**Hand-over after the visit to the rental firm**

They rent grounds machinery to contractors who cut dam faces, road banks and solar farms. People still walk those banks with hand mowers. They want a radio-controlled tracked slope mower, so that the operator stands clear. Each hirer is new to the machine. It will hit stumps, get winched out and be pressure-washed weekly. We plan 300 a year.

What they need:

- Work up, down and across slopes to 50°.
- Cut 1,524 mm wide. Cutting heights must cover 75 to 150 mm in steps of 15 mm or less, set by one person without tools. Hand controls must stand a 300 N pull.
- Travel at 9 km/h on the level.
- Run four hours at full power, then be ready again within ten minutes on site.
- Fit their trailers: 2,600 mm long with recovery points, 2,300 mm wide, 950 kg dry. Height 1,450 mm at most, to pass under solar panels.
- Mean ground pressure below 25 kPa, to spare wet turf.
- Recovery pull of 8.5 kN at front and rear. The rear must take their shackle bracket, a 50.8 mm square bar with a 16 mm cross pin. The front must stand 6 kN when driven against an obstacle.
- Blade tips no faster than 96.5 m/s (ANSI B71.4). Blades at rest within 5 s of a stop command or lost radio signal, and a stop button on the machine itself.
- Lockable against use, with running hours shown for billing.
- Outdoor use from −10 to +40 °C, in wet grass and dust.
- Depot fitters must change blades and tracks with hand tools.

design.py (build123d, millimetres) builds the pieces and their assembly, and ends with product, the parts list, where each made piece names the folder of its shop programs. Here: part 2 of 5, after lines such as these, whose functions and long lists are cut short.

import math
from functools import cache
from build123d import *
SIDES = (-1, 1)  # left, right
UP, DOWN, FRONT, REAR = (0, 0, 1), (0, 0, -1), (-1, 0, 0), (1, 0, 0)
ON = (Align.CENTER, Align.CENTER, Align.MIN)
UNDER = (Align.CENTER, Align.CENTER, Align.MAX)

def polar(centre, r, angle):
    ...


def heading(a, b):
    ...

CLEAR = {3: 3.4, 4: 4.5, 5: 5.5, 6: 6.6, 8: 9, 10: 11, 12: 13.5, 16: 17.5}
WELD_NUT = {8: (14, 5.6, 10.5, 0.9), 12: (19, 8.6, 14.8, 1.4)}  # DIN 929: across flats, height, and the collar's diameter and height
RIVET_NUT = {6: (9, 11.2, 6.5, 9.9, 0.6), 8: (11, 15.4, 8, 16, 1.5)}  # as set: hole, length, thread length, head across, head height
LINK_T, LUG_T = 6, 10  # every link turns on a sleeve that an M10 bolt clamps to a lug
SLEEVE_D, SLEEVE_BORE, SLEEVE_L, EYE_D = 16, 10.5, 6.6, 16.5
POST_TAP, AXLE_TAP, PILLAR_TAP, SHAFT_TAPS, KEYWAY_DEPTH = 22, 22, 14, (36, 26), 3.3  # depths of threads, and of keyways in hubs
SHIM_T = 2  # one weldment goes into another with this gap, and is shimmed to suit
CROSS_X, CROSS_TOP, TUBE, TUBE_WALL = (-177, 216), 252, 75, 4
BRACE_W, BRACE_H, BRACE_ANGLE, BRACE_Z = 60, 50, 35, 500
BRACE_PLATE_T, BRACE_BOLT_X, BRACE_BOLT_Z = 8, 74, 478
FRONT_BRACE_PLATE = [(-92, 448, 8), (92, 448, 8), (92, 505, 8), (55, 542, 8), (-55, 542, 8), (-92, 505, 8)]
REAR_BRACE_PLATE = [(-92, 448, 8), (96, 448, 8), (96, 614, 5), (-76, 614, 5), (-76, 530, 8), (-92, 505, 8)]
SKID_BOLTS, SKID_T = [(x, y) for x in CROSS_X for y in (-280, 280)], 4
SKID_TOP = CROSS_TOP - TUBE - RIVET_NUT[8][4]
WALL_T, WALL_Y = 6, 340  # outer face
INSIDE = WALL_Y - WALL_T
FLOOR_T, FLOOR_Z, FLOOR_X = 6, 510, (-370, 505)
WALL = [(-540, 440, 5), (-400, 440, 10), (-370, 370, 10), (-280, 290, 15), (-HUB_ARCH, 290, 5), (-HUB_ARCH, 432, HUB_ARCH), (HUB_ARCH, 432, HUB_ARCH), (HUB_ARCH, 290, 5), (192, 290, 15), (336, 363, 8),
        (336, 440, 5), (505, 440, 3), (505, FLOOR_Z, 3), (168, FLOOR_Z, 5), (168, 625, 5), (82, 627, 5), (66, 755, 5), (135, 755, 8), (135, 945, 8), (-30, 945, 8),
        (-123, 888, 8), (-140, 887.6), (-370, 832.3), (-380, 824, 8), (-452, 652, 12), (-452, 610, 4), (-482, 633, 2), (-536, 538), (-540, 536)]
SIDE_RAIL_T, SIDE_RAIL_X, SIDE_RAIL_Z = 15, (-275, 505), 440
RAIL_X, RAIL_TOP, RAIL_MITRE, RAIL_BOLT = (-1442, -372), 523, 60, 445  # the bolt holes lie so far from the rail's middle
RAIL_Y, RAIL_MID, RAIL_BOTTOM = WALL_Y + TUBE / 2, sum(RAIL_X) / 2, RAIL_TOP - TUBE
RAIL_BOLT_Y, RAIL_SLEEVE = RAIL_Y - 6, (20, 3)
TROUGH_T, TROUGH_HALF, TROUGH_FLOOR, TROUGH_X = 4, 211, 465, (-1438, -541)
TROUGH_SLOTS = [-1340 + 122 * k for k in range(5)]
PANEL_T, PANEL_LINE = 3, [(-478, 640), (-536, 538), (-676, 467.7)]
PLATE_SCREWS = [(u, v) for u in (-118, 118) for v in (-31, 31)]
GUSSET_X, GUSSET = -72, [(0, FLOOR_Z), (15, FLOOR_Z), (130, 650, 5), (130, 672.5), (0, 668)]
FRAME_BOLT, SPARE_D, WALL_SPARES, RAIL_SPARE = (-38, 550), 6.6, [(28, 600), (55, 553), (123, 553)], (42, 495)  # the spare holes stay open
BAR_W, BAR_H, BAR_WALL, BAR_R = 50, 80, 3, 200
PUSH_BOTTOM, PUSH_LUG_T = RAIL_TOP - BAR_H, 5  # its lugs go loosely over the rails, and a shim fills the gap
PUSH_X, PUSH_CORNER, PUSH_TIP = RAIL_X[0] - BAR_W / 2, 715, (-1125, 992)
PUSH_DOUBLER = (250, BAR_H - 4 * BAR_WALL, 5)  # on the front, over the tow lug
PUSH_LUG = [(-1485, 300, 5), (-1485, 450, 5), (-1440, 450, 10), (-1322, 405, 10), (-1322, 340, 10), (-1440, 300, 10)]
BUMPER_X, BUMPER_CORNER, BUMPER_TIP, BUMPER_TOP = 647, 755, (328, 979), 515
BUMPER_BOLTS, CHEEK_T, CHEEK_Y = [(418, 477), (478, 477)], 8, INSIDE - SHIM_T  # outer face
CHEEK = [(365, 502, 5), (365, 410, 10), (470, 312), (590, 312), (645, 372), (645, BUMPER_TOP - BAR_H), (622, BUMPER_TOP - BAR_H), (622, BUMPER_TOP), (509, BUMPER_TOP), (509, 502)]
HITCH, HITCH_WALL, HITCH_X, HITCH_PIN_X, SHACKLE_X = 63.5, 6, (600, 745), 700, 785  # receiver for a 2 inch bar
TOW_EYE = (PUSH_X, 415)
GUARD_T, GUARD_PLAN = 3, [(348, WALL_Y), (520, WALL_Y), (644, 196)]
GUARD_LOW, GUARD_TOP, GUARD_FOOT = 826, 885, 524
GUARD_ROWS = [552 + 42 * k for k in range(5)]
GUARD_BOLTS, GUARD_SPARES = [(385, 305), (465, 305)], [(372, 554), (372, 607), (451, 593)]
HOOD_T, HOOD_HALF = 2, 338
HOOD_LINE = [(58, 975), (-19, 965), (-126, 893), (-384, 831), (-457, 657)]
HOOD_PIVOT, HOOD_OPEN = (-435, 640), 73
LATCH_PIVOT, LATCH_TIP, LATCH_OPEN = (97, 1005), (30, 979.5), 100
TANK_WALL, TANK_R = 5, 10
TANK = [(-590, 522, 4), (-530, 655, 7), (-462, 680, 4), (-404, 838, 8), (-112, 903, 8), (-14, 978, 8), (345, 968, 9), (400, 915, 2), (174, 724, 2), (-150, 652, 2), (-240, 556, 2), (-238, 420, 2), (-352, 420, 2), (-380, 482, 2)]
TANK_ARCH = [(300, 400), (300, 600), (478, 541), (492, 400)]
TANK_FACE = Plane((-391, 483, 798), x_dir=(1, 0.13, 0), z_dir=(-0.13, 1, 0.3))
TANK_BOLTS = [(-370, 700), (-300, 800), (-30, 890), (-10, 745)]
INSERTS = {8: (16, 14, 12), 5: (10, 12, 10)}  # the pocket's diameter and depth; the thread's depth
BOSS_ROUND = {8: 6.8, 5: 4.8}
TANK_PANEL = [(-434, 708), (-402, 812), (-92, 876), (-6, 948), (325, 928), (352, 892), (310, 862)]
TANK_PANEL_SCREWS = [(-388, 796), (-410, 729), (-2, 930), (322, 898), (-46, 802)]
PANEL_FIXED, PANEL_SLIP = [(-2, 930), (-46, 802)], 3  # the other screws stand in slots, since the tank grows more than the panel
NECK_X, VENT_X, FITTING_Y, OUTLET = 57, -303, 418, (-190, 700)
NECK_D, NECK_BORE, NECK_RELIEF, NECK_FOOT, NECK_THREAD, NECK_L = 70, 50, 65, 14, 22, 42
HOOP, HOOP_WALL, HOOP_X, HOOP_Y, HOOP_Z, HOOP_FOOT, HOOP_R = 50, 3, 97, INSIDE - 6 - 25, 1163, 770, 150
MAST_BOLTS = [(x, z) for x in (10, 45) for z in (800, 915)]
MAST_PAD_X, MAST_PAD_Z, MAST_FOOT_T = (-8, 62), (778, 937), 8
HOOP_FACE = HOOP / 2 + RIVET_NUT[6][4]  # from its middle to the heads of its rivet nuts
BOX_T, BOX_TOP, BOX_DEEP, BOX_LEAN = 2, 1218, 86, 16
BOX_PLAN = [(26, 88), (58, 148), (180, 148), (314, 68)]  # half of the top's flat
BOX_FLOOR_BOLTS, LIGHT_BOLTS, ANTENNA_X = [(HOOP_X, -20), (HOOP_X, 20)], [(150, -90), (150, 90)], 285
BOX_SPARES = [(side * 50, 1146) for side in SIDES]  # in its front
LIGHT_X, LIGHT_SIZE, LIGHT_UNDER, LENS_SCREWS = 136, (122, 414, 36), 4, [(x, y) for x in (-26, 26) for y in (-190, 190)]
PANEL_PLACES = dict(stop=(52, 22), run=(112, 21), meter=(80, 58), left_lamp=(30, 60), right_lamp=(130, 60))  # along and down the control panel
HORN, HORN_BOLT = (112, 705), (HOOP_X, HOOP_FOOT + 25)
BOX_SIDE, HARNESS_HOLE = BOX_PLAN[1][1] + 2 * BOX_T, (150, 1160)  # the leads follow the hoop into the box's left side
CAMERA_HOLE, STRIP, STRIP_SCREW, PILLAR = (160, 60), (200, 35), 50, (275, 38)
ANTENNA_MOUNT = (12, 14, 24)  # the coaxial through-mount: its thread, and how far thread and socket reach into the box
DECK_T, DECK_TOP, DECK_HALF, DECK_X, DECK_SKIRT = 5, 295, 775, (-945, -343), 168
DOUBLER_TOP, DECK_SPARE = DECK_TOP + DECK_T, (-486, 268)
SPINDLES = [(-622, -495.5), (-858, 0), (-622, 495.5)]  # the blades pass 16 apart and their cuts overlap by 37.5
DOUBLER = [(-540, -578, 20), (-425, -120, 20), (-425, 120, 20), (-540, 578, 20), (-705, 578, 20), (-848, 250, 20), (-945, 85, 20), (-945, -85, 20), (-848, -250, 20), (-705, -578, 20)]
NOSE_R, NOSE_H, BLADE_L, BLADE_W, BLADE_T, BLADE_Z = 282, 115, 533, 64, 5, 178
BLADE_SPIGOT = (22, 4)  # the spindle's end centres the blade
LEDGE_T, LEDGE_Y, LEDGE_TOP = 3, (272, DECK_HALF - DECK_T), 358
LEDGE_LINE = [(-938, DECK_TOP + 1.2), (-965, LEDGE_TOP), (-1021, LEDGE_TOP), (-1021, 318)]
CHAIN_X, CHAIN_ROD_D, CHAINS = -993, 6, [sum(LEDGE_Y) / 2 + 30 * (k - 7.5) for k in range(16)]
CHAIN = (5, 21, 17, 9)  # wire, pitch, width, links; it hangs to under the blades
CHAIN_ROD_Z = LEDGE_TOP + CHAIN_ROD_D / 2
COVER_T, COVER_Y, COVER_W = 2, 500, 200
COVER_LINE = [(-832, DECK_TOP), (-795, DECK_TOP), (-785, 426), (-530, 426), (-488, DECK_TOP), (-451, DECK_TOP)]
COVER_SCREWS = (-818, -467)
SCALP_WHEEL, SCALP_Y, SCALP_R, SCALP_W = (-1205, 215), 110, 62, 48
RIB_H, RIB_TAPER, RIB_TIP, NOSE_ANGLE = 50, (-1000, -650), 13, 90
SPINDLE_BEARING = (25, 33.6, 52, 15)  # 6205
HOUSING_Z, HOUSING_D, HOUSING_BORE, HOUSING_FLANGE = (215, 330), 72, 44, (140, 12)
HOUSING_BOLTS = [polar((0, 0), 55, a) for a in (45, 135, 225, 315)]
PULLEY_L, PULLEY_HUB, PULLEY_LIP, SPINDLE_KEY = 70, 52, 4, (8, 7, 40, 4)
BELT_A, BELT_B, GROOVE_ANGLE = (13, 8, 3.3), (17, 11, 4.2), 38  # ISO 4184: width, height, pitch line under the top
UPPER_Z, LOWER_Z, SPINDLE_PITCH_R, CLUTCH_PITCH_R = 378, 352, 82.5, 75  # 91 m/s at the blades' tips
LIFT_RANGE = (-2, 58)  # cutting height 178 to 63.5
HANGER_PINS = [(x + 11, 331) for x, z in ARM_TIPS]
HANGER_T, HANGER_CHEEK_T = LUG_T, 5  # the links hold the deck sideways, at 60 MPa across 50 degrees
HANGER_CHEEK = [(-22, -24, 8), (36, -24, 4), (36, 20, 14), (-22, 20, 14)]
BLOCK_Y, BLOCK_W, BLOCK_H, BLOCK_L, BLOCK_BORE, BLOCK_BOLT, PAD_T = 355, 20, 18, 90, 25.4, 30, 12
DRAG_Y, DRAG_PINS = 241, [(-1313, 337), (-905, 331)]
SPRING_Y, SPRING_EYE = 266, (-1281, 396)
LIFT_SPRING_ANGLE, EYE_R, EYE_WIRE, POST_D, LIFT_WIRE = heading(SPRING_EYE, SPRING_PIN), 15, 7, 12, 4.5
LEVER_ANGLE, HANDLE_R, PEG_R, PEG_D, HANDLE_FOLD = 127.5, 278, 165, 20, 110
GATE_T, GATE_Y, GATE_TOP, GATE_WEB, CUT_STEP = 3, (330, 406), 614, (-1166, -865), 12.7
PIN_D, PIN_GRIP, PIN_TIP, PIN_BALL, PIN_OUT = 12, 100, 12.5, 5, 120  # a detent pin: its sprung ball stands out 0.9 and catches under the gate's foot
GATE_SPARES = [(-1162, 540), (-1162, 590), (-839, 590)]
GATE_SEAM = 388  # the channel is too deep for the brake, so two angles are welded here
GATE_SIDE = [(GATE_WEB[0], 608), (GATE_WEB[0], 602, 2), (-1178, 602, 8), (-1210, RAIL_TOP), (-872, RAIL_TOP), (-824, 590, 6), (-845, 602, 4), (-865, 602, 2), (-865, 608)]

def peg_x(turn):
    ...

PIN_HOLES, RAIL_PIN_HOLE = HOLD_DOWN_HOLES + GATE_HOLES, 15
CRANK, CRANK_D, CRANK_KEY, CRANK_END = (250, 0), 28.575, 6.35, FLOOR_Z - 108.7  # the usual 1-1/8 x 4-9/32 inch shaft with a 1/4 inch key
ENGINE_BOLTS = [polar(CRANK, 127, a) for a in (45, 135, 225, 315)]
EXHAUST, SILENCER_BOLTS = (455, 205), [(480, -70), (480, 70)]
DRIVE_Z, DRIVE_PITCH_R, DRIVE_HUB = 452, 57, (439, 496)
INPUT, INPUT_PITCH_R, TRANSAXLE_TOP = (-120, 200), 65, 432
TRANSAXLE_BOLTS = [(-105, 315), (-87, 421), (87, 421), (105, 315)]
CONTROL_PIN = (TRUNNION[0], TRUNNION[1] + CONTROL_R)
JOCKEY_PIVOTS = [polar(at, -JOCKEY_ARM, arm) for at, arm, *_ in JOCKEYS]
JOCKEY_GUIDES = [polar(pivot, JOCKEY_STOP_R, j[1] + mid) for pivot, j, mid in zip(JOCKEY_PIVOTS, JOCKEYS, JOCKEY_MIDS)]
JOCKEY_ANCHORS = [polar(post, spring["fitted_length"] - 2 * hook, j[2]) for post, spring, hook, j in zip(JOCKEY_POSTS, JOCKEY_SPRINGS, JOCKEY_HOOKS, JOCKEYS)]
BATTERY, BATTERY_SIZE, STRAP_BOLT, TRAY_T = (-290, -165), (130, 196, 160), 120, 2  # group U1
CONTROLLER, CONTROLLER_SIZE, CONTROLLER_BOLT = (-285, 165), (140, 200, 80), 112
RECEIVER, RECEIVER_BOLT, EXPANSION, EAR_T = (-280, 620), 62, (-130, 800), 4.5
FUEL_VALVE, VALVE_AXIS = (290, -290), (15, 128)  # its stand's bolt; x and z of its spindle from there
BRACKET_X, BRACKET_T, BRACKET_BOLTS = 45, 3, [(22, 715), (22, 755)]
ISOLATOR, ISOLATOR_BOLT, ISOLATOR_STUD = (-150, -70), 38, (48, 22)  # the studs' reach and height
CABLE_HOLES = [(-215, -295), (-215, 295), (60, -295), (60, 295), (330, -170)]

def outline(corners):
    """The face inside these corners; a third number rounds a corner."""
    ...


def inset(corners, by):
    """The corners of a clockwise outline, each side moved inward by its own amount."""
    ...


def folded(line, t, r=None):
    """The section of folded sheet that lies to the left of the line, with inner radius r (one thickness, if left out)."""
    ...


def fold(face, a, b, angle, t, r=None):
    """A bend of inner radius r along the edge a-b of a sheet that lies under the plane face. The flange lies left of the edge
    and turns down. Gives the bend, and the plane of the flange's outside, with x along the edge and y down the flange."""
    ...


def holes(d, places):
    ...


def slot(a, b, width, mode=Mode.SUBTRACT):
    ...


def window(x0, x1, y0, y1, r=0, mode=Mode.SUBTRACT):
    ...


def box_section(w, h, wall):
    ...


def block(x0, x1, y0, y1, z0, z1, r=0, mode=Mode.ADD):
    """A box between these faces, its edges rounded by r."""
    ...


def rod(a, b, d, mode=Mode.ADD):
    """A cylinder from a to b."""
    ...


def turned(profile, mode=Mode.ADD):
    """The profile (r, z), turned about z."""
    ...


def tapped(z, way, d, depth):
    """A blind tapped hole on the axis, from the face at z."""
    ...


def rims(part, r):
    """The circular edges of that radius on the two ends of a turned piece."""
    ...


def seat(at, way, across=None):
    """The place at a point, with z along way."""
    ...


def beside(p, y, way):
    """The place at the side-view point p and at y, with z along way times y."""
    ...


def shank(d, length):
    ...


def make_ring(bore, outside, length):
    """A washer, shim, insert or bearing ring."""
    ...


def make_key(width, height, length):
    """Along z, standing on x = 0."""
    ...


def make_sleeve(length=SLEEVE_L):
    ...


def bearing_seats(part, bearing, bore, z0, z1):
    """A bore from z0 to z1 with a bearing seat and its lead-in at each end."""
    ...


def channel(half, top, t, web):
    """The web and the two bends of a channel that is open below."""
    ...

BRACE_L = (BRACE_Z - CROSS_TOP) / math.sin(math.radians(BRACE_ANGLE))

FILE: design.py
def make_brace():
    """Along x from the plate to the cross tube."""
    with BuildPart() as brace:
        with BuildSketch(Plane.YZ.offset(-BRACE_H)):
            box_section(BRACE_W, BRACE_H, TUBE_WALL)
        extrude(amount=BRACE_L + 2 * BRACE_H)
        c, s = polar((0, 0), 1, BRACE_ANGLE)
        split(bisect_by=Plane((0, 0, 0), z_dir=(c, 0, s)))
        split(bisect_by=Plane((BRACE_L, 0, 0), z_dir=(-s, 0, c)))
    return brace.part


def brace_plate(corners):
    with BuildPart() as plate:
        with BuildSketch(Plane.XZ):
            add(outline(corners))
            holes(CLEAR[12], [(side * BRACE_BOLT_X, BRACE_BOLT_Z) for side in SIDES])
            holes(10, [(0, BRACE_Z)])  # vent for the brace
        extrude(amount=BRACE_PLATE_T / 2, both=True)
    return plate.part


def make_front_brace_plate():
    return brace_plate(FRONT_BRACE_PLATE)


def make_rear_brace_plate():
    return brace_plate(REAR_BRACE_PLATE)


def make_brace_shim():
    """Fills the gap that lets the welded undercarriage go on round the frame."""
    with BuildPart() as shim:
        with BuildSketch(Plane.XZ):
            RectangleRounded(2 * BRACE_BOLT_X + 36, 54, 8)
            holes(CLEAR[12], [(side * BRACE_BOLT_X, 0) for side in SIDES])
        extrude(amount=SHIM_T / 2, both=True)
    return shim.part


def make_brace_cap():
    """Stiffens the top of the rear brace plate; stands on y = 0."""
    with BuildPart() as cap:
        with BuildSketch():
            add(folded([(80, 0), (80, 24), (-80, 24), (-80, 0)], 3))
        extrude(amount=29, both=True)
        rod((-8, 0, 0), (-8, 30, 0), 17, Mode.SUBTRACT)
    return cap.part


def make_skid_plate():
    with BuildPart() as skid:
        with BuildSketch(Plane.XZ):
            add(folded([(CROSS_X[1] + 40, SKID_TOP), (CROSS_X[0] - 48, SKID_TOP), (CROSS_X[0] - 90, SKID_TOP + 42)], SKID_T))
        extrude(amount=330, both=True)
        with BuildSketch(Plane.XY.offset(SKID_TOP)):
            with Locations(*SKID_BOLTS):
                Circle(CLEAR[8] / 2)
            with Locations((20, 0)), GridLocations(0, 90, 1, 6):
                SlotOverall(220, 20)
        extrude(amount=-SKID_T, mode=Mode.SUBTRACT)
    return skid.part

# ================================================================ Frame


def make_wall():
    """Left and right are alike."""
    with BuildPart() as wall:
        with BuildSketch(Plane.XZ):
            add(outline(WALL))
            holes(CLEAR[10], TRANSAXLE_BOLTS)
            holes(CLEAR[12], [*BUMPER_BOLTS, FRAME_BOLT])
            holes(CLEAR[8], TANK_BOLTS)
            holes(SPARE_D, WALL_SPARES)
            holes(36, [CONTROL_PIN, OUTLET])  # for a socket on the actuator's pin, and for the fuel outlet
            holes(5, [EXPANSION, *BRACKET_BOLTS, *[(RECEIVER[0] + side * RECEIVER_BOLT, RECEIVER[1]) for side in SIDES]])
        extrude(amount=WALL_T / 2, both=True)
    return wall.part


def make_engine_plate():
    with BuildPart() as plate:
        with BuildSketch():
            window(*FLOOR_X, -INSIDE, INSIDE, 3, Mode.ADD)
            holes(100, [CRANK])
            holes(POST_D + 0.4, JOCKEY_ANCHORS[:1])
            holes(CLEAR[10], [*ENGINE_BOLTS, JOCKEY_PIVOTS[0], JOCKEY_GUIDES[0]])
            holes(60, [(EXHAUST[0], side * EXHAUST[1]) for side in SIDES])
            holes(32, CABLE_HOLES)
            holes(CLEAR[8], SILENCER_BOLTS)
            holes(6, [FUEL_VALVE, *[(x, side * y) for x, y in GUARD_BOLTS for side in SIDES], *[(BATTERY[0], BATTERY[1] + side * STRAP_BOLT) for side in SIDES]])
            holes(6, [(CONTROLLER[0], CONTROLLER[1] + side * CONTROLLER_BOLT) for side in SIDES])
            holes(6, [(ISOLATOR[0] + side * ISOLATOR_BOLT, ISOLATOR[1]) for side in SIDES])
            with Locations(*[(INPUT[0], side * (INPUT[1] + 10)) for side in SIDES]), GridLocations(0, 28, 1, 5):
                SlotOverall(130, 12, mode=Mode.SUBTRACT)  # air for the transaxles' fans
        extrude(amount=-FLOOR_T)
    return plate.part


def make_side_rail():
    with BuildPart() as rail:
        with BuildSketch(Plane.XZ):
            window(*SIDE_RAIL_X, SIDE_RAIL_Z, FLOOR_Z, 3, Mode.ADD)
            holes(12, [(x + side * BRACE_BOLT_X, BRACE_BOLT_Z) for x in CROSS_X for side in SIDES])
            holes(CLEAR[12], BUMPER_BOLTS)
            holes(CLEAR[8], [RAIL_SPARE])
        extrude(amount=SIDE_RAIL_T / 2, both=True)
    return rail.part


def make_forward_rail():
    """The long side lies at -y; turned over it is the left rail, which drains through the holes for the gate's pins."""
    half, back = (RAIL_X[1] - RAIL_X[0]) / 2, TUBE * math.tan(math.radians(RAIL_MITRE))
    with BuildPart() as rail:
        with BuildSketch(Plane.YZ):
            box_section(TUBE, TUBE, TUBE_WALL)
        extrude(amount=half, both=True)
        with BuildSketch():
            add(outline([(-half, -TUBE / 2), (half, -TUBE / 2), (half - back, TUBE / 2), (back - half, TUBE / 2)]))
            holes(CLEAR[12], [(side * RAIL_BOLT, RAIL_BOLT_Y - RAIL_Y) for side in SIDES])
        extrude(amount=TUBE, both=True, mode=Mode.INTERSECT)
        for x, y in PIN_HOLES:
            rod((x - RAIL_MID, y - RAIL_Y, 0), (x - RAIL_MID, y - RAIL_Y, TUBE), RAIL_PIN_HOLE, Mode.SUBTRACT)
    return rail.part


def make_rail_sleeve():
    """Keeps the push bar's bolt from crushing the rail."""
    return make_ring(RAIL_SLEEVE[0] - 2 * RAIL_SLEEVE[1], RAIL_SLEEVE[0], TUBE - 2 * TUBE_WALL)


def make_trough():
    line = [(WALL_Y + 1, RAIL_TOP), (TROUGH_HALF, RAIL_TOP), (TROUGH_HALF, TROUGH_FLOOR)]
    with BuildPart() as trough:
        with BuildSketch(Plane.YZ.offset(TROUGH_X[0])):
            add(folded(line + [(-y, z) for y, z in line[::-1]], TROUGH_T))
        extrude(amount=TROUGH_X[1] - TROUGH_X[0])
        with BuildSketch(Plane.XY.offset(RAIL_TOP)):
            with Locations(*[(x, side * 240) for x in TROUGH_SLOTS for side in SIDES]):
                SlotOverall(26, 14)  # for accessories
        extrude(amount=-TROUGH_T, mode=Mode.SUBTRACT)
        with BuildSketch(Plane.XZ):
            with Locations(*[(x + 61, (RAIL_TOP + TROUGH_FLOOR) / 2 - 2) for x in TROUGH_SLOTS]):
                SlotOverall(26, 14)
        extrude(amount=TROUGH_HALF + TROUGH_T, both=True, mode=Mode.SUBTRACT)
    return trough.part


def facet(a, b, y=0):
    """The plane of the side-view line a-b of a sheet that lies to its left: origin at its middle, x across the machine."""
    way = Vector(b[0] - a[0], 0, b[1] - a[1]).normalized()
    return Plane(((a[0] + b[0]) / 2, y, (a[1] + b[1]) / 2), x_dir=(0, 1, 0), z_dir=(way.Z, 0, -way.X))


NAME_PLATE = facet(*PANEL_LINE[:2])


def make_front_panel():
    """Closes the engine bay; its tongue runs down into the trough."""
    ramp = math.dist(*PANEL_LINE[1:])
    with BuildPart() as panel:
        with BuildSketch(Plane.XZ):
            add(folded(PANEL_LINE, PANEL_T))
        extrude(amount=INSIDE, both=True)
        with BuildSketch(facet(*PANEL_LINE[1:])):
            for side in SIDES:
                window(side * (TROUGH_HALF - 5), side * 400, 27.4 - ramp / 2, ramp, 2, Mode.ADD)
        extrude(amount=2 * PANEL_T, both=True, mode=Mode.SUBTRACT)
        with BuildSketch(NAME_PLATE):
            with Locations(*PLATE_SCREWS):
                Circle(CLEAR[5] / 2)
        extrude(amount=-PANEL_T, mode=Mode.SUBTRACT)
    return panel.part


def make_name_plate():
    with BuildPart() as plate:
        with BuildSketch():
            RectangleRounded(260, 84, 6)
            holes(CLEAR[5], PLATE_SCREWS)
        extrude(amount=2)
    return plate.part


def make_gusset():
    """Carries a tank's belly."""
    with BuildPart() as gusset:
        with BuildSketch(Plane.YZ):
            add(outline(GUSSET))
            slot((22, 585), (22, 610), 12)
        extrude(amount=3, both=True)
    return gusset.part


def make_lift_pad():
    with BuildPart() as pad:
        with BuildSketch():
            RectangleRounded(BLOCK_L, BLOCK_W, 3)
            holes(8, [(side * BLOCK_BOLT, 0) for side in SIDES])
        extrude(amount=-PAD_T)
    return pad.part


def make_drag_lug():
    """Origin on its pin."""
    top = RAIL_TOP - TROUGH_T - DRAG_PINS[0][1]
    with BuildPart() as lug:
        with BuildSketch(Plane.XZ):
            add(outline([(-26, -26, 25), (26, -26, 25), (46, top), (-34, top)]))
            holes(10, [(0, 0)])
        extrude(amount=LUG_T / 2, both=True)
    return lug.part


def make_drag_stay():
    """Ties a drag lug to the trough's side."""
    with BuildPart() as stay:
        Box(60, DRAG_Y - LUG_T / 2 - TROUGH_HALF - TROUGH_T, 6, align=(Align.CENTER, Align.MIN, Align.MIN))
    return stay.part


def make_spring_tab():
    """Origin on the eye bolt's axis."""
    with BuildPart() as tab:
        with BuildSketch():
            near = DRAG_Y + LUG_T / 2 - SPRING_Y
            add(outline([(-18, near), (18, near), (18, 16, 10), (-18, 16, 10)]))
            holes(CLEAR[8], [(0, 0)])
        extrude(amount=3, both=True)
    return tab.part


def make_gate():
    """The inner side, and the top with the drop pin's holes."""
    with BuildPart() as gate:
        with BuildSketch(Plane.YZ.offset(GATE_WEB[0])):
            add(folded([(GATE_SEAM, GATE_TOP), (GATE_Y[0], GATE_TOP), (GATE_Y[0], GATE_TOP - 2 * GATE_T)], GATE_T))
        extrude(amount=GATE_WEB[1] - GATE_WEB[0])
        with BuildSketch(Plane.XZ.offset(-GATE_Y[0])):
            add(outline(GATE_SIDE))
            holes(SPARE_D, GATE_SPARES)
            window(-1138, -875, 564, 596, 6)
            window(-1138, -885, 532, 554, 6)
        extrude(amount=-GATE_T)
        for x, y in PIN_HOLES:
            rod((x, y, GATE_TOP - GATE_T), (x, y, GATE_TOP), PIN_D + 0.5, Mode.SUBTRACT)
    return gate.part


def make_gate_cheek():
    """The outer side; the lever's peg comes in through its window, whose ends limit the lift."""
    with BuildPart() as cheek:
        with BuildSketch(Plane.YZ.offset(GATE_WEB[0])):
            add(folded([(GATE_Y[1], GATE_TOP - 2 * GATE_T), (GATE_Y[1], GATE_TOP), (GATE_SEAM, GATE_TOP)], GATE_T))
        extrude(amount=GATE_WEB[1] - GATE_WEB[0])
        with BuildSketch(Plane.XZ.offset(-GATE_Y[1])):
            add(outline(GATE_SIDE))
            holes(SPARE_D, GATE_SPARES)
            window(peg_x(LIFT_RANGE[0]) - PEG_D / 2, peg_x(LIFT_RANGE[1]) + PEG_D / 2, 532, 596, 6)
            window(-950, -885, 532, 596, 6)
        extrude(amount=GATE_T)
    return cheek.part


def make_gate_foot():
    with BuildPart() as foot:
        with BuildSketch():
            window(GATE_WEB[0], -960, 342, 394, 3, Mode.ADD)
            holes(PIN_D + 0.5, PIN_HOLES)
        extrude(amount=8)
    return foot.part


# ================================================================ Push bar, bumper and guard


def bar_line(x, corner, tip):
    return [(tip[0], -tip[1], 0), (x, -corner, 0), (x, corner, 0), (*tip, 0)]


PUSH_LINE, BUMPER_LINE = bar_line(PUSH_X, PUSH_CORNER, PUSH_TIP), bar_line(BUMPER_X, BUMPER_CORNER, BUMPER_TIP)
HOOP_LINE = [(0, -HOOP_Y, HOOP_FOOT), (0, -HOOP_Y, HOOP_Z), (0, HOOP_Y, HOOP_Z), (0, HOOP_Y, HOOP_FOOT)]


def bent_tube(line, radius, w, h, wall, across):
    """A rectangular tube bent along the line; h lies along across."""
    with BuildPart() as tube:
        with BuildLine():
            FilletPolyline(*line, radius=radius)
        with BuildSketch(Plane(line[0], x_dir=across, z_dir=Vector(line[1]) - Vector(line[0]))):
            box_section(h, w, wall)
        sweep()
    return tube.part


def make_push_bar():
    return bent_tube(PUSH_LINE, BAR_R, BAR_W, BAR_H, BAR_WALL, UP)


def make_bumper():
    return bent_tube(BUMPER_LINE, BAR_R, BAR_W, BAR_H, BAR_WALL, UP)


def make_bar_cap():
    with BuildPart() as cap:
        with BuildSketch():
            RectangleRounded(BAR_H, BAR_W, 2 * BAR_WALL)
            holes(4, [(8 - BAR_H / 2, 0)])  # vent and drain
        extrude(amount=3)
    return cap.part


def make_push_doubler():
    with BuildPart() as plate:
        with BuildSketch(Plane.YZ):
            RectangleRounded(*PUSH_DOUBLER[:2], 5)
        extrude(amount=-PUSH_DOUBLER[2])
    return plate.part


def make_push_lug():
    with BuildPart() as lug:
        with BuildSketch():
            add(outline(PUSH_LUG))
            holes(CLEAR[12], [(RAIL_MID - RAIL_BOLT, RAIL_BOLT_Y)])
        extrude(amount=PUSH_LUG_T / 2, both=True)
    return lug.part


def make_push_shim():
    """Lies between a rail and the lug under it."""
    with BuildPart() as shim:
        with BuildSketch():
            RectangleRounded(70, 44, 6)
            holes(CLEAR[12], [(0, 0)])
        extrude(amount=BAR_H - TUBE)
    return shim.part


def make_tow_lug():
    with BuildPart() as lug:
        with BuildSketch(Plane.XZ):
            add(outline([(-22, -22, 21), (22, -22, 21), (22, PUSH_BOTTOM - TOW_EYE[1]), (-22, PUSH_BOTTOM - TOW_EYE[1])]))
            holes(17, [(0, 0)])
        extrude(amount=4, both=True)
    return lug.part


def make_shackle():
    """A bow shackle that hangs from its pin, which lies along y."""
    with BuildPart() as bow:
        with Locations(Pos(0, 0, -62) * Rot(0, 90, 0)):
            Torus(29, 7)
        block(-10, 10, -13, 13, -48, 0, mode=Mode.SUBTRACT)
        for side in SIDES:
            rod((0, side * 13, 0), (0, side * 28, 0), 36)
            block(-7.5, 7.5, side * 20.5 - 7.4, side * 20.5 + 7.4, -46, 0)
        rod((0, -30, 0), (0, 0, 0), 16.6, Mode.SUBTRACT)
        rod((0, 0, 0), (0, 30, 0), 16, Mode.SUBTRACT)
    return bow.part


def make_shackle_pin():
    with BuildPart() as pin:
        shank(16, 56)
        Cylinder(12, 5, align=ON)
        block(-10, 10, -4, 4, 0, 22, 2)
    return pin.part


def make_cheek():
    with BuildPart() as cheek:
        with BuildSketch(Plane.XZ):
            add(outline(CHEEK))
            holes(WELD_NUT[12][2], BUMPER_BOLTS)
            holes(125, [(510, 388)])
        extrude(amount=CHEEK_T / 2, both=True)
    return cheek.part


def make_cheek_shim():
    (x0, z), (x1, _) = BUMPER_BOLTS
    with BuildPart() as shim:
        with BuildSketch(Plane.XZ):
            window(x0 - 22, x1 + 22, z - 40, z + 22, 6, Mode.ADD)
            holes(CLEAR[12], BUMPER_BOLTS)
        extrude(amount=SHIM_T / 2, both=True)
    return shim.part


def make_bumper_plate():
    with BuildPart() as plate:
        with BuildSketch():
            add(outline([(509, -355, 5), (660, -380, 8), (660, 380, 8), (509, 355, 5)]))
        extrude(amount=5)
    return plate.part


def make_silencer_tray():
    with BuildPart() as tray:
        with BuildSketch(Plane.XZ):
            add(folded([(410, 368), *CHEEK[2:4], (640, 366.5)], 3))
        extrude(amount=CHEEK_Y - CHEEK_T, both=True)
    return tray.part


def make_hitch_tube():
    with BuildPart() as tube:
        with BuildSketch(Plane.YZ.offset(HITCH_X[0] - HITCH_PIN_X)):
            box_section(HITCH, HITCH, HITCH_WALL)
        extrude(amount=HITCH_X[1] - HITCH_X[0])
        rod((0, -HITCH, 0), (0, HITCH, 0), CLEAR[16], Mode.SUBTRACT)
    return tube.part


def make_shackle_mount():
    with BuildPart() as mount:
        with BuildSketch(Plane.YZ.offset(-45)):
            RectangleRounded(50.8, 50.8, 7)
        extrude(amount=105)
        block(55, SHACKLE_X - HITCH_PIN_X + 24, -12, 12, -24, 24, 8)
        for x in (0, SHACKLE_X - HITCH_PIN_X):
            rod((x, -40, 0), (x, 40, 0), 17, Mode.SUBTRACT)
    return mount.part


def make_guard():
    (x0, y0), (x1, y1), (x2, y2) = GUARD_PLAN
    slant, rise, low = math.dist((x1, y1), (x2, y2)), GUARD_TOP - GUARD_LOW, FLOOR_Z + 2 * GUARD_T
    with BuildPart() as guard:
        with BuildSketch(Plane.XY.offset(low)):
            add(folded([(x, -y) for x, y in GUARD_PLAN] + GUARD_PLAN[::-1], GUARD_T))
        extrude(amount=GUARD_TOP - low)
        split(bisect_by=Plane.XZ)  # the left half is drawn, then mirrored
        with BuildSketch(Plane.XZ.offset(y0)):
            add(outline([(x0, 748), (x0 + 78, GUARD_LOW), (x0 + 78, GUARD_TOP), (x0, GUARD_TOP)]))
            window(x1 - 14, x1, 0, 550, 0, Mode.ADD)
            with Locations(*GUARD_SPARES):
                Circle(SPARE_D / 2)
        extrude(amount=-15, mode=Mode.SUBTRACT)
        with BuildSketch(Plane((x1, -y1, 0), x_dir=(x2 - x1, y1 - y2, 0), z_dir=(y1 - y2, x1 - x2, 0))):
            add(outline([(-250, GUARD_LOW), (4, GUARD_LOW), (slant - 4, GUARD_TOP), (slant - 4, 900), (-250, 900)]))
            add(outline([(-3, 500), (400, 500), (400, GUARD_FOOT), (24, GUARD_FOOT), (24, 550, 8), (-3, 550)]))
            for k in range(6):
                slot((40, 595 + 42 * k), (155, 595 + 42 * k + 115 * rise / slant), 9, Mode.ADD)
            with Locations((122, 594)):
                Circle(4)
        extrude(amount=-150, mode=Mode.SUBTRACT)
        with BuildSketch(Plane.YZ.offset(x2)):
            for k, z in enumerate(GUARD_ROWS):
                slot((-174, z), (-82, z), 9, Mode.ADD)
                if k not in (2, 3):
                    slot((-46, z), (46, z), 9, Mode.ADD)
            for z in (768, 841):
                slot((-160, z), (160, z), 9, Mode.ADD)
        extrude(amount=-GUARD_T, mode=Mode.SUBTRACT)
        bend, foot = fold(Plane.XZ.offset(y0), (x1 - 14, low), (x0, low), 90, GUARD_T)
        add(bend)
        with BuildSketch(foot):
            add(outline([(0, 0), (x1 - 14 - x0, 0), (x1 - 14 - x0, 46, 8), (0, 46, 8)]))
            holes(CLEAR[6], [(x1 - 14 - x, y0 - y - 2 * GUARD_T) for x, y in GUARD_BOLTS])
        extrude(amount=-GUARD_T)
        mirror(about=Plane.XZ)
    return guard.part


# ================================================================ Hood and tanks


def make_hood():
    with BuildPart() as hood:
        with BuildSketch(Plane.XZ):
            add(folded(HOOD_LINE, HOOD_T))
        extrude(amount=HOOD_HALF, both=True)
    return hood.part


def make_hood_lug():
    slope = heading(HOOD_LINE[-1], HOOD_LINE[-2])
    under = [polar(polar(HOOD_LINE[-1], HOOD_T, slope - 90), s, slope) for s in (6, 85)]
    with BuildPart() as lug:
        with BuildSketch(Plane.XZ):
            add(outline([*under, (*polar(under[1], 14, slope - 90), 3), polar(HOOD_PIVOT, 18, 0), polar(HOOD_PIVOT, 18, 180)]))
            with Locations(HOOD_PIVOT):
                Circle(18)
            holes(EYE_D, [HOOD_PIVOT])
        extrude(amount=LINK_T / 2, both=True)
    return lug.part


LATCH_ANGLE = heading(LATCH_PIVOT, LATCH_TIP)


def make_latch_mount():
    """Its stud screws into a rivet nut at z = 0; the lever turns on it with friction."""
    with BuildPart() as mount:
        shank(6, 12)
        Cylinder(8, 2.5, align=ON)
        Cylinder(4, 9.7, align=ON)
        rod((0, 0, 7.7), (0, 0, 9.5), 13)
    return mount.part


def make_latch_lever():
    reach = math.dist(LATCH_PIVOT, LATCH_TIP)
    with BuildPart() as lever:
        with BuildSketch(Plane.XY.offset(2.6)):
            slot((0, 0), (reach, 0), 16, Mode.ADD)
            with Locations((0, 0), (0.45 * reach, 0)):
                Circle(13)
            holes(8.1, [(0, 0)])
        extrude(amount=5)
    return lever.part

def tank_body(wall):
    """The right tank's outside, or with wall its inside."""
    rows = [[Vector(x, y, z) for x, z in inset(TANK, [wall / math.cos(math.radians(d)) + (y - WALL_Y) * math.tan(math.radians(d)) for *_, d in TANK])] for y in (WALL_Y + wall, 630)]
    sides = [[rows[0][k - 1], rows[0][k], rows[1][k], rows[1][k - 1]] for k in range(len(TANK))]
    with BuildPart() as body:
        add(Solid(Shell([Face(Wire.make_polygon(corners)) for corners in (*rows, *sides)])))
        split(bisect_by=TANK_FACE.offset(-wall), keep=Keep.BOTTOM)
        with BuildSketch(Plane.YZ.offset(-700)):
            add(outline(inset(TANK_ARCH, [-wall] * len(TANK_ARCH))))  # room for the rail and the lift arm
        extrude(amount=620, mode=Mode.SUBTRACT)
        fillet(creases(body.part, hollow=True), TANK_R + wall)
        fillet(creases(body.part, hollow=False), TANK_R - wall)
    return body.part


def creases(part, hollow):
    """The sharp edges of a part that are hollow, or else those that stand out."""
    found = []
    for edge in part.edges():
        a, b = [face for face in part.faces() if any(edge.is_same(e) for e in face.edges())]
        step = a.normal_at(edge @ 0.5) - b.normal_at(edge @ 0.5)
        if step.length > 0.02 and part.is_inside(edge @ 0.5 + step.normalized() * 2) == hollow:
            found.append(edge)
    return found


def tank_top(k, x, side=1):
    """The place for a fitting at x on the tank's side k."""
    (x0, z0), (x1, z1) = inset(TANK, [(FITTING_Y - WALL_Y) * math.tan(math.radians(d)) for *_, d in TANK])[k:k + 2]
    out = Vector(z0 - z1, 0, x1 - x0).normalized() + Vector(0, side * math.tan(math.radians(TANK[k][2])), 0)
    return seat((x, side * FITTING_Y, z0 + (z1 - z0) * (x - x0) / (x1 - x0)), out, (x1 - x0, 0, z1 - z0))


def on_tank_face(p):
    """The side-view point p, in the plane of the tank's outer face."""
    o, n = TANK_FACE.origin, TANK_FACE.z_dir
    local = TANK_FACE.to_local_coords(Vector(p[0], o.Y - (n.X * (p[0] - o.X) + n.Z * (p[1] - o.Z)) / n.Y, p[1]))
    return local.X, local.Y


def tank_face(p, side, out=0):
    at, n, u = TANK_FACE.from_local_coords((*on_tank_face(p), out)), TANK_FACE.z_dir, TANK_FACE.x_dir
    return seat((at.X, side * at.Y, at.Z), (n.X, side * n.Y, n.Z), (u.X, side * u.Y, u.Z))


TANK_OPENINGS = [(tank_top(5, NECK_X), NECK_BORE), (tank_top(3, VENT_X), 24), (beside(OUTLET, WALL_Y, -1), 16)]
TANK_INSERTS = [*[(beside(p, WALL_Y, -1), 8) for p in TANK_BOLTS], *[(tank_face(p, 1), 5) for p in TANK_PANEL_SCREWS]]


def insert_room(d):
    with BuildPart() as room:
        Cylinder(INSERTS[d][0] / 2, INSERTS[d][1], align=UNDER)
    return room.part


def insert_boss(d):
    """The melt builds up round the pocket's pin as it does on the mould."""
    r, deep = INSERTS[d][0] / 2 + TANK_WALL, INSERTS[d][1] + TANK_WALL
    with BuildPart() as boss:
        turned([(0, 1 - TANK_WALL), (r + 2.5, 1 - TANK_WALL), (r + 0.4, -1.1 - TANK_WALL), (r - 0.5, -deep, BOSS_ROUND[d]), (0, -deep)])
    return boss.part


@cache
def make_right_tank():
    """The wall closes over every insert, so only neck, vent and outlet open into the fuel."""
    with BuildPart() as tank:
        add(tank_body(0))
        add(tank_body(TANK_WALL), mode=Mode.SUBTRACT)
        for place, d in TANK_INSERTS:
            add(place * insert_boss(d))
            add(place * insert_room(d), mode=Mode.SUBTRACT)
        for place, d in TANK_OPENINGS:
            with Locations(place):
                Cylinder(d / 2, 4 * TANK_WALL, mode=Mode.SUBTRACT)
    return tank.part


def make_left_tank():
    return mirror(make_right_tank(), Plane.XZ)


def make_tank_panel():
    with BuildPart() as panel:
        with BuildSketch():
            add(outline([(*on_tank_face(p), 6) for p in TANK_PANEL]))
            holes(6, [on_tank_face(p) for p in PANEL_FIXED])
            with Locations(*[on_tank_face(p) for p in TANK_PANEL_SCREWS if p not in PANEL_FIXED]):
                SlotCenterToCenter(PANEL_SLIP, 6, mode=Mode.SUBTRACT)
        extrude(amount=1, both=True)
    return panel.part


def make_neck():
    """Spin-welded to the tank; threaded 70 x 3 for the cap."""
    with BuildPart() as neck:
        turned([(NECK_BORE / 2, 0), (44, 0), (44, 4), (NECK_D / 2, NECK_FOOT - 1), (NECK_D / 2, NECK_FOOT), (NECK_RELIEF / 2, NECK_FOOT), (NECK_RELIEF / 2, NECK_THREAD), (NECK_D / 2, NECK_THREAD),
                (NECK_D / 2, NECK_L - 2), (NECK_D / 2 - 2, NECK_L), (NECK_BORE / 2, NECK_L)])
    return neck.part


def make_fuel_cap():
    with BuildPart() as cap:
        turned([(0, 0), (NECK_D / 2, 0), (NECK_D / 2, -22), (50, -22, 2), (52, 4, 8), (30, 10), (0, 10)])
        with Locations((0, 0, -5)), PolarLocations(57, 10):
            Cylinder(9, 40, mode=Mode.SUBTRACT)
    return cap.part


def make_vent_valve():
    with BuildPart() as valve:
        turned([(0, -30), (12, -30), (12, 0), (30, 0), (27, 6), (15, 7), (15, 14), (19, 14), (19, 24, 2), (0, 24)])
        rod((0, 0, 18), (30, 0, 18), 8)
    return valve.part


def make_fuel_outlet():
    with BuildPart() as outlet:
        turned([(3, -20), (8, -20), (8, 0), (13, 0), (13, 4), (5, 4), (5, 28), (3, 28)])
    return outlet.part


# ================================================================ Mast


def make_hoop():
    hole = RIVET_NUT[6][0]
    with BuildPart() as hoop:
        add(bent_tube(HOOP_LINE, HOOP_R, HOOP, HOOP, HOOP_WALL, REAR))
        for x, y in BOX_FLOOR_BOLTS:
            rod((0, y, HOOP_Z), (0, y, HOOP_Z - HOOP), hole, Mode.SUBTRACT)
        for side in SIDES:
            rod((0, side * HOOP_Y, LATCH_PIVOT[1]), (0, side * (HOOP_Y + HOOP), LATCH_PIVOT[1]), hole, Mode.SUBTRACT)
        rod((0, -HOOP - HOOP_Y, HORN_BOLT[1]), (0, HOOP - HOOP_Y, HORN_BOLT[1]), hole, Mode.SUBTRACT)
    return hoop.part


def make_mast_foot():
    """Welded edge-on to the front of the hoop's leg."""
    (x0, x1), (z0, z1) = (MAST_PAD_X[0], HOOP_X - HOOP / 2), MAST_PAD_Z
    with BuildPart() as foot:
        with BuildSketch(Plane.XZ):
            add(outline([(x0, z0, 8), (x1, z0), (x1, z1), (x0, z1, 8)]))
            holes(CLEAR[8], MAST_BOLTS)
        extrude(amount=MAST_FOOT_T / 2, both=True)
    return foot.part


def make_mast_pad():
    with BuildPart() as pad:
        with BuildSketch(Plane.XZ):
            window(*MAST_PAD_X, *MAST_PAD_Z, 8, Mode.ADD)
            holes(8, MAST_BOLTS)
        extrude(amount=PAD_T / 2, both=True)
    return pad.part


def make_mast_shim():
    with BuildPart() as shim:
        with BuildSketch(Plane.XZ):
            window(*MAST_PAD_X, *MAST_PAD_Z, 8, Mode.ADD)
            holes(CLEAR[8], MAST_BOLTS)
        extrude(amount=SHIM_T / 2, both=True)
    return shim.part


BOX_CORNERS = BOX_PLAN + [(x, -y) for x, y in BOX_PLAN[::-1]]  # clockwise; sides 2, 3 and 4 lean out, side 4 is the control panel


def box_flange(k):
    a, b = BOX_CORNERS[k], BOX_CORNERS[(k + 1) % 8]
    way = heading(a, b)
    return (*fold(Plane.XY.offset(BOX_TOP), polar(a, 1.5, way), polar(b, -1.5, way), 90 - BOX_LEAN * (k in (2, 3, 4)), BOX_T), math.dist(a, b) - 3)


def on_panel(name, out=0):
    _, face, length = box_flange(4)
    return face.location * Pos(length - PANEL_PLACES[name][0], PANEL_PLACES[name][1], out)


def make_control_box():
    flare = {1: (0, 16), 2: (0, 13), 3: (13, 13), 4: (13, 0), 5: (16, 0)}  # how much wider each side is at its foot
    with BuildPart() as box:
        with BuildSketch(Plane.XY.offset(BOX_TOP)):
            add(outline(BOX_CORNERS))
            holes(CLEAR[6], LIGHT_BOLTS)
            holes(ANTENNA_MOUNT[0] + 0.2, [(ANTENNA_X, 0)])
            holes(12, [(LIGHT_X + 14, 0)])  # for the light bar's lead
        extrude(amount=-BOX_T)
        for k in range(8):
            bend, face, length = box_flange(k)
            add(bend)
            (a, b), deep = flare.get(k, (0, 0)), BOX_DEEP - 2 * BOX_T + 3 * (k in (2, 3, 4))
            with BuildSketch(face):
                add(outline([(0, 0), (length, 0), (length + b, deep, 2), (-a, deep, 2)]))
            extrude(amount=-BOX_T)
        block(HOOP_X - HOOP / 2 - 0.5, HOOP_X + HOOP / 2 + 0.5, -160, 160, HOOP_Z - HOOP, HOOP_Z + HOOP / 2, mode=Mode.SUBTRACT)
        for y, z in BOX_SPARES:
            rod((0, y, z), (BOX_PLAN[0][0], y, z), CLEAR[8], Mode.SUBTRACT)
        with Locations(beside(HARNESS_HOLE, -BOX_SIDE, -1)):
            Cylinder(16, 3 * BOX_T, mode=Mode.SUBTRACT)
        with Locations(on_panel("stop")):
            Cylinder(11.15, 3 * BOX_T, mode=Mode.SUBTRACT)
        with Locations(on_panel("left_lamp"), on_panel("right_lamp")):
            Cylinder(6.1, 3 * BOX_T, mode=Mode.SUBTRACT)
        with Locations(on_panel("run")):
            Box(30.2, 22.2, 3 * BOX_T, mode=Mode.SUBTRACT)
        with Locations(on_panel("meter")):
            Box(37, 24, 3 * BOX_T, mode=Mode.SUBTRACT)
    return box.part


def make_box_floor():
    half = [(30, 87, 3), (61, 145, 3), (190, 145, 3), (332, 76, 3)]
    with BuildPart() as floor:
        with BuildSketch():
            add(outline(half + [(x, -y, r) for x, y, r in half[::-1]]))
            holes(CLEAR[6], [*BOX_FLOOR_BOLTS, PILLAR])
            holes(32, [CAMERA_HOLE])
            holes(CLEAR[4], [(STRIP[0], STRIP[1] + side * STRIP_SCREW) for side in SIDES])
        extrude(amount=-BOX_T)
    return floor.part


def make_box_pillar():
    length = BOX_TOP - BOX_T - HOOP_Z + HOOP_FACE
    with BuildPart() as pillar:
        Cylinder(7, length, align=ON)
        chamfer(rims(pillar, 7), 0.5)
        tapped(0, 1, 6, PILLAR_TAP)
    return pillar.part


def light_frame(mode):
    block(-52, 52, -170, 170, 0, 12, mode=mode)
    block(-20, 20, -150, 150, 12, 36, mode=mode)
    block(-50, 50, -170, 170, 36, 39, mode=mode)


def make_light_base():
    with BuildPart() as base:
        light_frame(Mode.ADD)
        for x, y in LIGHT_BOLTS:
            rod((x - LIGHT_X, y, 0), (x - LIGHT_X, y, 11), 6, Mode.SUBTRACT)
    return base.part


def make_light_lens():
    w, length, h = LIGHT_SIZE
    with BuildPart() as lens:
        block(-w / 2, w / 2, -length / 2, length / 2, LIGHT_UNDER, h + 2, 6)
        light_frame(Mode.SUBTRACT)
        with Locations((0, 0, 21)), GridLocations(w, 115, 2, 3), GridLocations(0, 25, 1, 4):
            Box(4, 18, 16, mode=Mode.SUBTRACT)  # the lamps' optics
        with Locations((0, 0, 21)), GridLocations(34, length, 3, 2):
            Box(24, 4, 16, mode=Mode.SUBTRACT)
        for p in LENS_SCREWS:
            rod((*p, LIGHT_UNDER), (*p, LIGHT_UNDER + 14), 5, Mode.SUBTRACT)
    return lens.part


def make_antenna():
    """The whip is insulated from its mount, which earths the cable's screen on the box's top."""
    d, threaded, reach = ANTENNA_MOUNT
    with BuildPart() as antenna:
        shank(d, threaded)
        rod((0, 0, -threaded), (0, 0, -reach), 6.4)  # SMA socket
        turned([(0, 0), (9, 0), (9, 8), (4.5, 14), (3, 80), (4, 80), (4, 86, 2), (0, 86)])
    return antenna.part


def make_camera():
    """With its hanging bracket; it looks along -x."""
    with BuildPart() as camera:
        block(-14, 14, -40, 40, -90, 0)
        block(-15, 15, -38, 38, -91, -2, mode=Mode.SUBTRACT)
        block(-32, 30, -38.5, 38.5, -108, -56, 8)
        rod((-36, 0, -82), (0, 0, -82), 22)
        for y in (-24, 24):
            for z in (-92, -72):
                rod((-33.5, y, z), (0, y, z), 7)
        for x, y in BOX_FLOOR_BOLTS:
            rod((0, y, 0), (0, y, -2), CLEAR[6], Mode.SUBTRACT)
    return camera.part


def make_horn():
    """Disc horn on its strap; the origin is the strap's hole, and the disc faces -y."""
    x, z = HORN[0] - HORN_BOLT[0], HORN[1] - HORN_BOLT[1]
    with BuildPart() as horn:
        with BuildSketch(Plane.XZ):
            slot((0, 0), (x, z), 22, Mode.ADD)
            holes(CLEAR[6], [(0, 0)])
        extrude(amount=-2)
        with Locations(seat((x, 0, z), (0, -1, 0))):
            turned([(0, 0), (20, 0), (22, 22), (42, 28), (42, 40, 2), (36, 42), (35, 38), (27, 38), (26, 45), (8, 47), (0, 47)])
    return horn.part


def make_stop_body():
    """22 mm emergency stop: collar and threaded barrel."""
    with BuildPart() as body:
        turned([(0, 11), (14.75, 11, 1), (14.75, 0), (11, 0), (11, -13), (0, -13)])
    return body.part


def make_stop_head():
    with BuildPart() as head:
        turned([(0, 11), (9, 11), (9, 20), (20, 20, 1.5), (20, 39, 9), (0, 39)])
    return head.part


def make_stop_contacts():
    with BuildPart() as contacts:
        turned([(11, -BOX_T), (14.5, -BOX_T), (14.5, -19), (0, -19), (0, -13), (11, -13)])
        block(-19, 19, -10, 10, -47, -19)
    return contacts.part


def make_run_switch():
    with BuildPart() as switch:
        block(-16, 16, -12.5, 12.5, 0, 2.2)
        block(-15, 15, -11, 11, -17, 0)
        with BuildSketch(Plane.XZ):
            add(outline([(-13, 2), (13, 2), (13, 4), (0, 4), (-13, 8)]))  # the rocker
            add(outline([(-15.5, -BOX_T), (15.5, -BOX_T), (14.9, -9), (-14.9, -9)]))  # barbs
        extrude(amount=9, both=True)
        with Locations((5, 0, -17)), GridLocations(10, 11, 2, 2):
            Box(0.8, 6.3, 9, align=UNDER)
    return switch.part


def make_hour_meter():
    with BuildPart() as meter:
        block(-21, 21, -14, 14, 0, 4)
        block(-13, 13, -6, 6, 3, 4, mode=Mode.SUBTRACT)
        block(-18.4, 18.4, -11.9, 11.9, -28, 0)
        with BuildSketch(Plane.XZ):
            add(outline([(-18.9, -BOX_T), (18.9, -BOX_T), (18.3, -9), (-18.3, -9)]))  # barbs
        extrude(amount=6, both=True)
    return meter.part


def make_lamp():
    with BuildPart() as lamp:
        turned([(0, -24), (6, -24), (6, 0), (7, 0), (7, 2), (4, 2), (3, 3.5), (0, 3.5)])
    return lamp.part


def make_lamp_nut():
    with BuildPart() as nut:
        with BuildSketch():
            RegularPolygon(7.5, 6, major_radius=False)
            holes(12, [(0, 0)])
        extrude(amount=-2.5)
    return nut.part


# ================================================================ Deck


DECK_BOLTS = [(x + u, y + v) for x, y in SPINDLES for u, v in HOUSING_BOLTS] + JOCKEY_PIVOTS[1:] + JOCKEY_GUIDES[1:]


def make_deck():
    front, rear, bent, low = DECK_X[0], DECK_X[1], DECK_X[1] - 3 * DECK_T, DECK_TOP - 2 * DECK_T
    with BuildPart() as deck:
        add(channel(DECK_HALF, DECK_TOP, DECK_T, (front, bent)))
        with BuildSketch(Plane.XZ.offset(DECK_HALF - DECK_T), Plane.XZ.offset(-DECK_HALF)):
            add(outline([(bent, low), (bent, low - 5, 2), (rear, low - 5), (rear, DECK_SKIRT, 10), (-985, DECK_SKIRT, 25), (-1024, 300, 20), (-1024, 376, 8), (front - 7, 376, 8),
                         (front - 7, low - 7, 3), (front, low - 7, 3), (front, low)]))
            holes(CLEAR[CHAIN_ROD_D], [(CHAIN_X, CHAIN_ROD_Z)])
            holes(CLEAR[10], [DECK_SPARE])
        extrude(amount=DECK_T)
        wide = DECK_HALF - 3 * DECK_T
        with BuildSketch(Plane.XY.offset(DECK_TOP)):
            with Locations(SPINDLES[1]):
                Circle(NOSE_R)
            window(bent, rear - 2 * DECK_T, -wide, wide, 0, Mode.ADD)
        extrude(amount=-DECK_T)
        bend, back = fold(Plane.XY.offset(DECK_TOP), (rear - 2 * DECK_T, wide), (rear - 2 * DECK_T, -wide), 90, DECK_T)
        add(bend)
        with BuildSketch(back):
            add(outline([(0, 0), (2 * wide, 0), (2 * wide, 5, 2), (2 * wide + 9, 5), (2 * wide + 9, low - DECK_SKIRT), (-9, low - DECK_SKIRT), (-9, 5), (0, 5, 2)]))
        extrude(amount=-DECK_T)
        with BuildSketch(Plane.XY.offset(DECK_TOP)):
            with Locations(*SPINDLES):
                Circle(HOUSING_D / 2 + 1)
            with Locations(*DECK_BOLTS):
                Circle(CLEAR[10] / 2)
            with Locations(*JOCKEY_ANCHORS[1:]):
                Circle(POST_D / 2 + 0.2)
            with Locations(*[(x, side * COVER_Y) for x in COVER_SCREWS for side in SIDES]):
                Circle(WELD_NUT[8][2] / 2)
        extrude(amount=-DECK_T, mode=Mode.SUBTRACT)
    return deck.part


def make_doubler():
    with BuildPart() as doubler:
        with BuildSketch():
            add(outline(DOUBLER))
            holes(HOUSING_D + 0.4, SPINDLES)  # they centre the housings
            holes(CLEAR[10], DECK_BOLTS)
            holes(POST_D + 0.4, JOCKEY_ANCHORS[1:])
        extrude(amount=DECK_T)
    return doubler.part


def make_nose_wall():
    with BuildPart() as wall:
        with BuildSketch(Plane.XZ):
            window(NOSE_R - DECK_T, NOSE_R, -NOSE_H, 0, 0, Mode.ADD)
        revolve(axis=Axis.Z, revolution_arc=2 * NOSE_ANGLE)
    return wall.part


def make_ledge():
    middle = sum(LEDGE_Y) / 2
    with BuildPart() as ledge:
        with BuildSketch(Plane.XZ):
            add(folded(LEDGE_LINE, LEDGE_T))
        extrude(amount=LEDGE_Y[1] - middle, both=True)
        with BuildSketch(Plane.XY.offset(LEDGE_TOP)):
            with Locations(*[(CHAIN_X, y - middle) for y in CHAINS]):
                SlotOverall(22, 7)
        extrude(amount=-LEDGE_T, mode=Mode.SUBTRACT)
    return ledge.part


def make_chain():
    """DIN 5685 A, hanging from a rod at the origin."""
    wire, pitch, width, links = CHAIN
    r = (width - wire) / 2
    side = (pitch + wire) / 2 - r
    with BuildPart() as link:
        with BuildLine(Plane.XZ):
            Line((-r, 0), (-r, side))
            ThreePointArc((-r, side), (0, side + r), (r, side))
            Line((r, side), (r, -side))
            ThreePointArc((r, -side), (0, -side - r), (-r, -side))
            Line((-r, -side), (-r, 0))
        with BuildSketch(), Locations((-r, 0)):
            Circle(wire / 2)
        sweep()
    return Part([Pos(0, 0, (CHAIN_ROD_D - pitch) / 2 - (pitch - 0.02) * k) * Rot(0, 0, 90 * (k % 2)) * link.part.solid() for k in range(links)])


CHAIN_ROD_Y, CHAIN_ROD_THREAD = (LEDGE_Y[0] - 10, DECK_HALF + 10), 15  # a lock nut on each end


def make_chain_rod():
    with BuildPart() as bar:
        Cylinder(CHAIN_ROD_D / 2, CHAIN_ROD_Y[1] - CHAIN_ROD_Y[0], align=ON)
    return bar.part


def deck_lug(corners):
    with BuildPart() as lug:
        with BuildSketch(Plane.XZ):
            add(outline(corners))
            holes(10, [(0, 0)])
        extrude(amount=LUG_T / 2, both=True)
    return lug.part


LUG_FOOT = DECK_TOP - HANGER_PINS[0][1]


def make_front_hanger():
    return deck_lug([(-16, LUG_FOOT), (42, LUG_FOOT), (14, 18, 12), (-16, 18, 12)])


def make_rear_hanger():
    return deck_lug([(-110, LUG_FOOT), (-34, LUG_FOOT), (18, -14, 12), (18, 18, 15), (-30, 18, 20)])


def make_hanger_cheek():
    """Clamped on the end of the sleeve, it keeps the link from cocking."""
    with BuildPart() as cheek:
        with BuildSketch(Plane.XZ):
            add(outline(HANGER_CHEEK))
            holes(CLEAR[10], [(0, 0)])
        extrude(amount=HANGER_CHEEK_T / 2, both=True)
    return cheek.part


def make_scalp_lug():
    foot = DECK_TOP - SCALP_WHEEL[1]
    step, taper, end = (x - SCALP_WHEEL[0] for x in (DECK_X[0], *RIB_TAPER))
    return deck_lug([(-18, -18, 15), (22, -18, 15), (70, foot, 10), (step, foot), (step + DECK_T, foot + DECK_T), (end, foot + DECK_T), (end, foot + RIB_TIP, 3), (taper, foot + RIB_H, 100), (15, foot + RIB_H, 25)])


def make_scalp_sleeve():
    return make_sleeve(SCALP_W + 1.4)


def make_scalp_wheel():
    with BuildPart() as wheel:
        Cylinder(SCALP_R, SCALP_W)
        fillet(rims(wheel, SCALP_R), 14)
        Hole(SLEEVE_D / 2 + 0.2)
    return wheel.part


def make_belt_cover():
    with BuildPart() as cover:
        with BuildSketch(Plane.XZ):
            add(folded(COVER_LINE, COVER_T))
        extrude(amount=COVER_W / 2, both=True)
        for x in COVER_SCREWS:
            rod((x, 0, DECK_TOP), (x, 0, DECK_TOP + COVER_T), CLEAR[8], Mode.SUBTRACT)
    return cover.part


def make_wing_screw():
    with BuildPart() as screw:
        shank(8, 16)
        Cone(8, 6, 10, align=ON)
        with BuildSketch(Plane.YZ):
            add(outline([(-6, 2), (6, 2), (20, 12, 5), (15, 22, 5), (0, 9), (-15, 22, 5), (-20, 12, 5)]))
        extrude(amount=1.5, both=True)
    return screw.part


HOUSING_ENDS = [z - DOUBLER_TOP for z in HOUSING_Z]


def make_spindle_housing():
    """z = 0 is the face that lies on the doubler."""
    (low, high), (flange, t), r = HOUSING_ENDS, HOUSING_FLANGE, HOUSING_D / 2
    with BuildPart() as housing:
        turned([(0, low), (r, low), (r, 0), (flange / 2, 0), (flange / 2, t), (r, t), (r, high), (0, high)])
        chamfer(rims(housing, r), 1)
        bearing_seats(housing, SPINDLE_BEARING, HOUSING_BORE, low, high)
        with Locations(*HOUSING_BOLTS):
            Hole(CLEAR[10] / 2)
    return housing.part


SHAFT_Z = (BLADE_Z + BLADE_T - BLADE_SPIGOT[1], HOUSING_Z[1] + PULLEY_L - 3)
PULLEY_Z = HOUSING_Z[1] + PULLEY_L / 2
SPINDLE_KEY_AT = PULLEY_Z - 12


def make_spindle_shaft():
    """z = 0 is the shoulder under the lower bearing."""
    low, high = (z - HOUSING_Z[0] for z in SHAFT_Z)
    width, height, length, depth = SPINDLE_KEY
    r, spigot, face = SPINDLE_BEARING[0] / 2, BLADE_SPIGOT[0] / 2, low + BLADE_SPIGOT[1]
    with BuildPart() as shaft:
        turned([(0, low), (spigot - 0.5, low), (spigot, low + 0.5), (spigot, face), (24, face), (25, face + 1), (25, -4), (16, -4), (16, 0), (r, 0), (r, high), (0, high)])
        chamfer(rims(shaft, r), 1)
        tapped(low, 1, 16, SHAFT_TAPS[0])
        tapped(high, -1, 12, SHAFT_TAPS[1])
        with Locations((r - depth, 0, SPINDLE_KEY_AT - HOUSING_Z[0])):
            add(make_key(width, height, length), mode=Mode.SUBTRACT)
    return shaft.part


def make_spindle_spacer():
    return make_ring(26, 32, HOUSING_Z[1] - HOUSING_Z[0] - 2 * SPINDLE_BEARING[3])


def groove(z, pitch_r, belt):
    """The groove for a V-belt whose top lies flush with the rim."""
    width, height, pitch = belt
    top, deep = pitch_r + pitch, height + 3
    root = width / 2 - deep * math.tan(math.radians(GROOVE_ANGLE / 2))
    turned([(top, z - width / 2), (top, z + width / 2), (top - deep, z + root), (top - deep, z - root)], Mode.SUBTRACT)


def pulley(grooves, pitch_r, belt, length, bore, key, key_top, nose=0):
    """A keyed V-pulley with its hub centred on z = 0."""
    rim, half = pitch_r + belt[2], belt[0] / 2 + PULLEY_LIP
    with BuildPart() as wheel:
        Cylinder(PULLEY_HUB / 2, length)
        if nose:  # it bears on the inner ring only
            turned([(nose / 2, -length / 2), (PULLEY_HUB, -length / 2), (PULLEY_HUB, 1 - length / 2), (nose / 2, 1 - length / 2)], Mode.SUBTRACT)
        turned([(0, min(grooves) - half), (rim, min(grooves) - half), (rim, max(grooves) + half), (0, max(grooves) + half)])
        for z in grooves:
            groove(z, pitch_r, belt)
        Hole(bore / 2)
        chamfer(rims(wheel, bore / 2), 0.5)
        block(0, key_top, -key / 2, key / 2, -length / 2, length / 2, mode=Mode.SUBTRACT)
    return wheel.part


def spindle_pulley(*belts):
    return pulley([z - PULLEY_Z for z in belts], SPINDLE_PITCH_R, BELT_B, PULLEY_L, SPINDLE_BEARING[0] + 0.04, SPINDLE_KEY[0], SPINDLE_BEARING[0] / 2 + KEYWAY_DEPTH, SPINDLE_BEARING[1])


def make_left_pulley():
    return spindle_pulley(UPPER_Z)


def make_centre_pulley():
    return spindle_pulley(LOWER_Z, UPPER_Z)


def make_right_pulley():
    return spindle_pulley(LOWER_Z)


def make_drive_pulley():
    return pulley([DRIVE_Z - sum(DRIVE_HUB) / 2], DRIVE_PITCH_R, BELT_A, DRIVE_HUB[1] - DRIVE_HUB[0], 28.6, CRANK_KEY, CRANK_D / 2 + KEYWAY_DEPTH)


BLADE_EDGE, BLADE_BEVEL, BLADE_LAND = 130, 30, 0.5
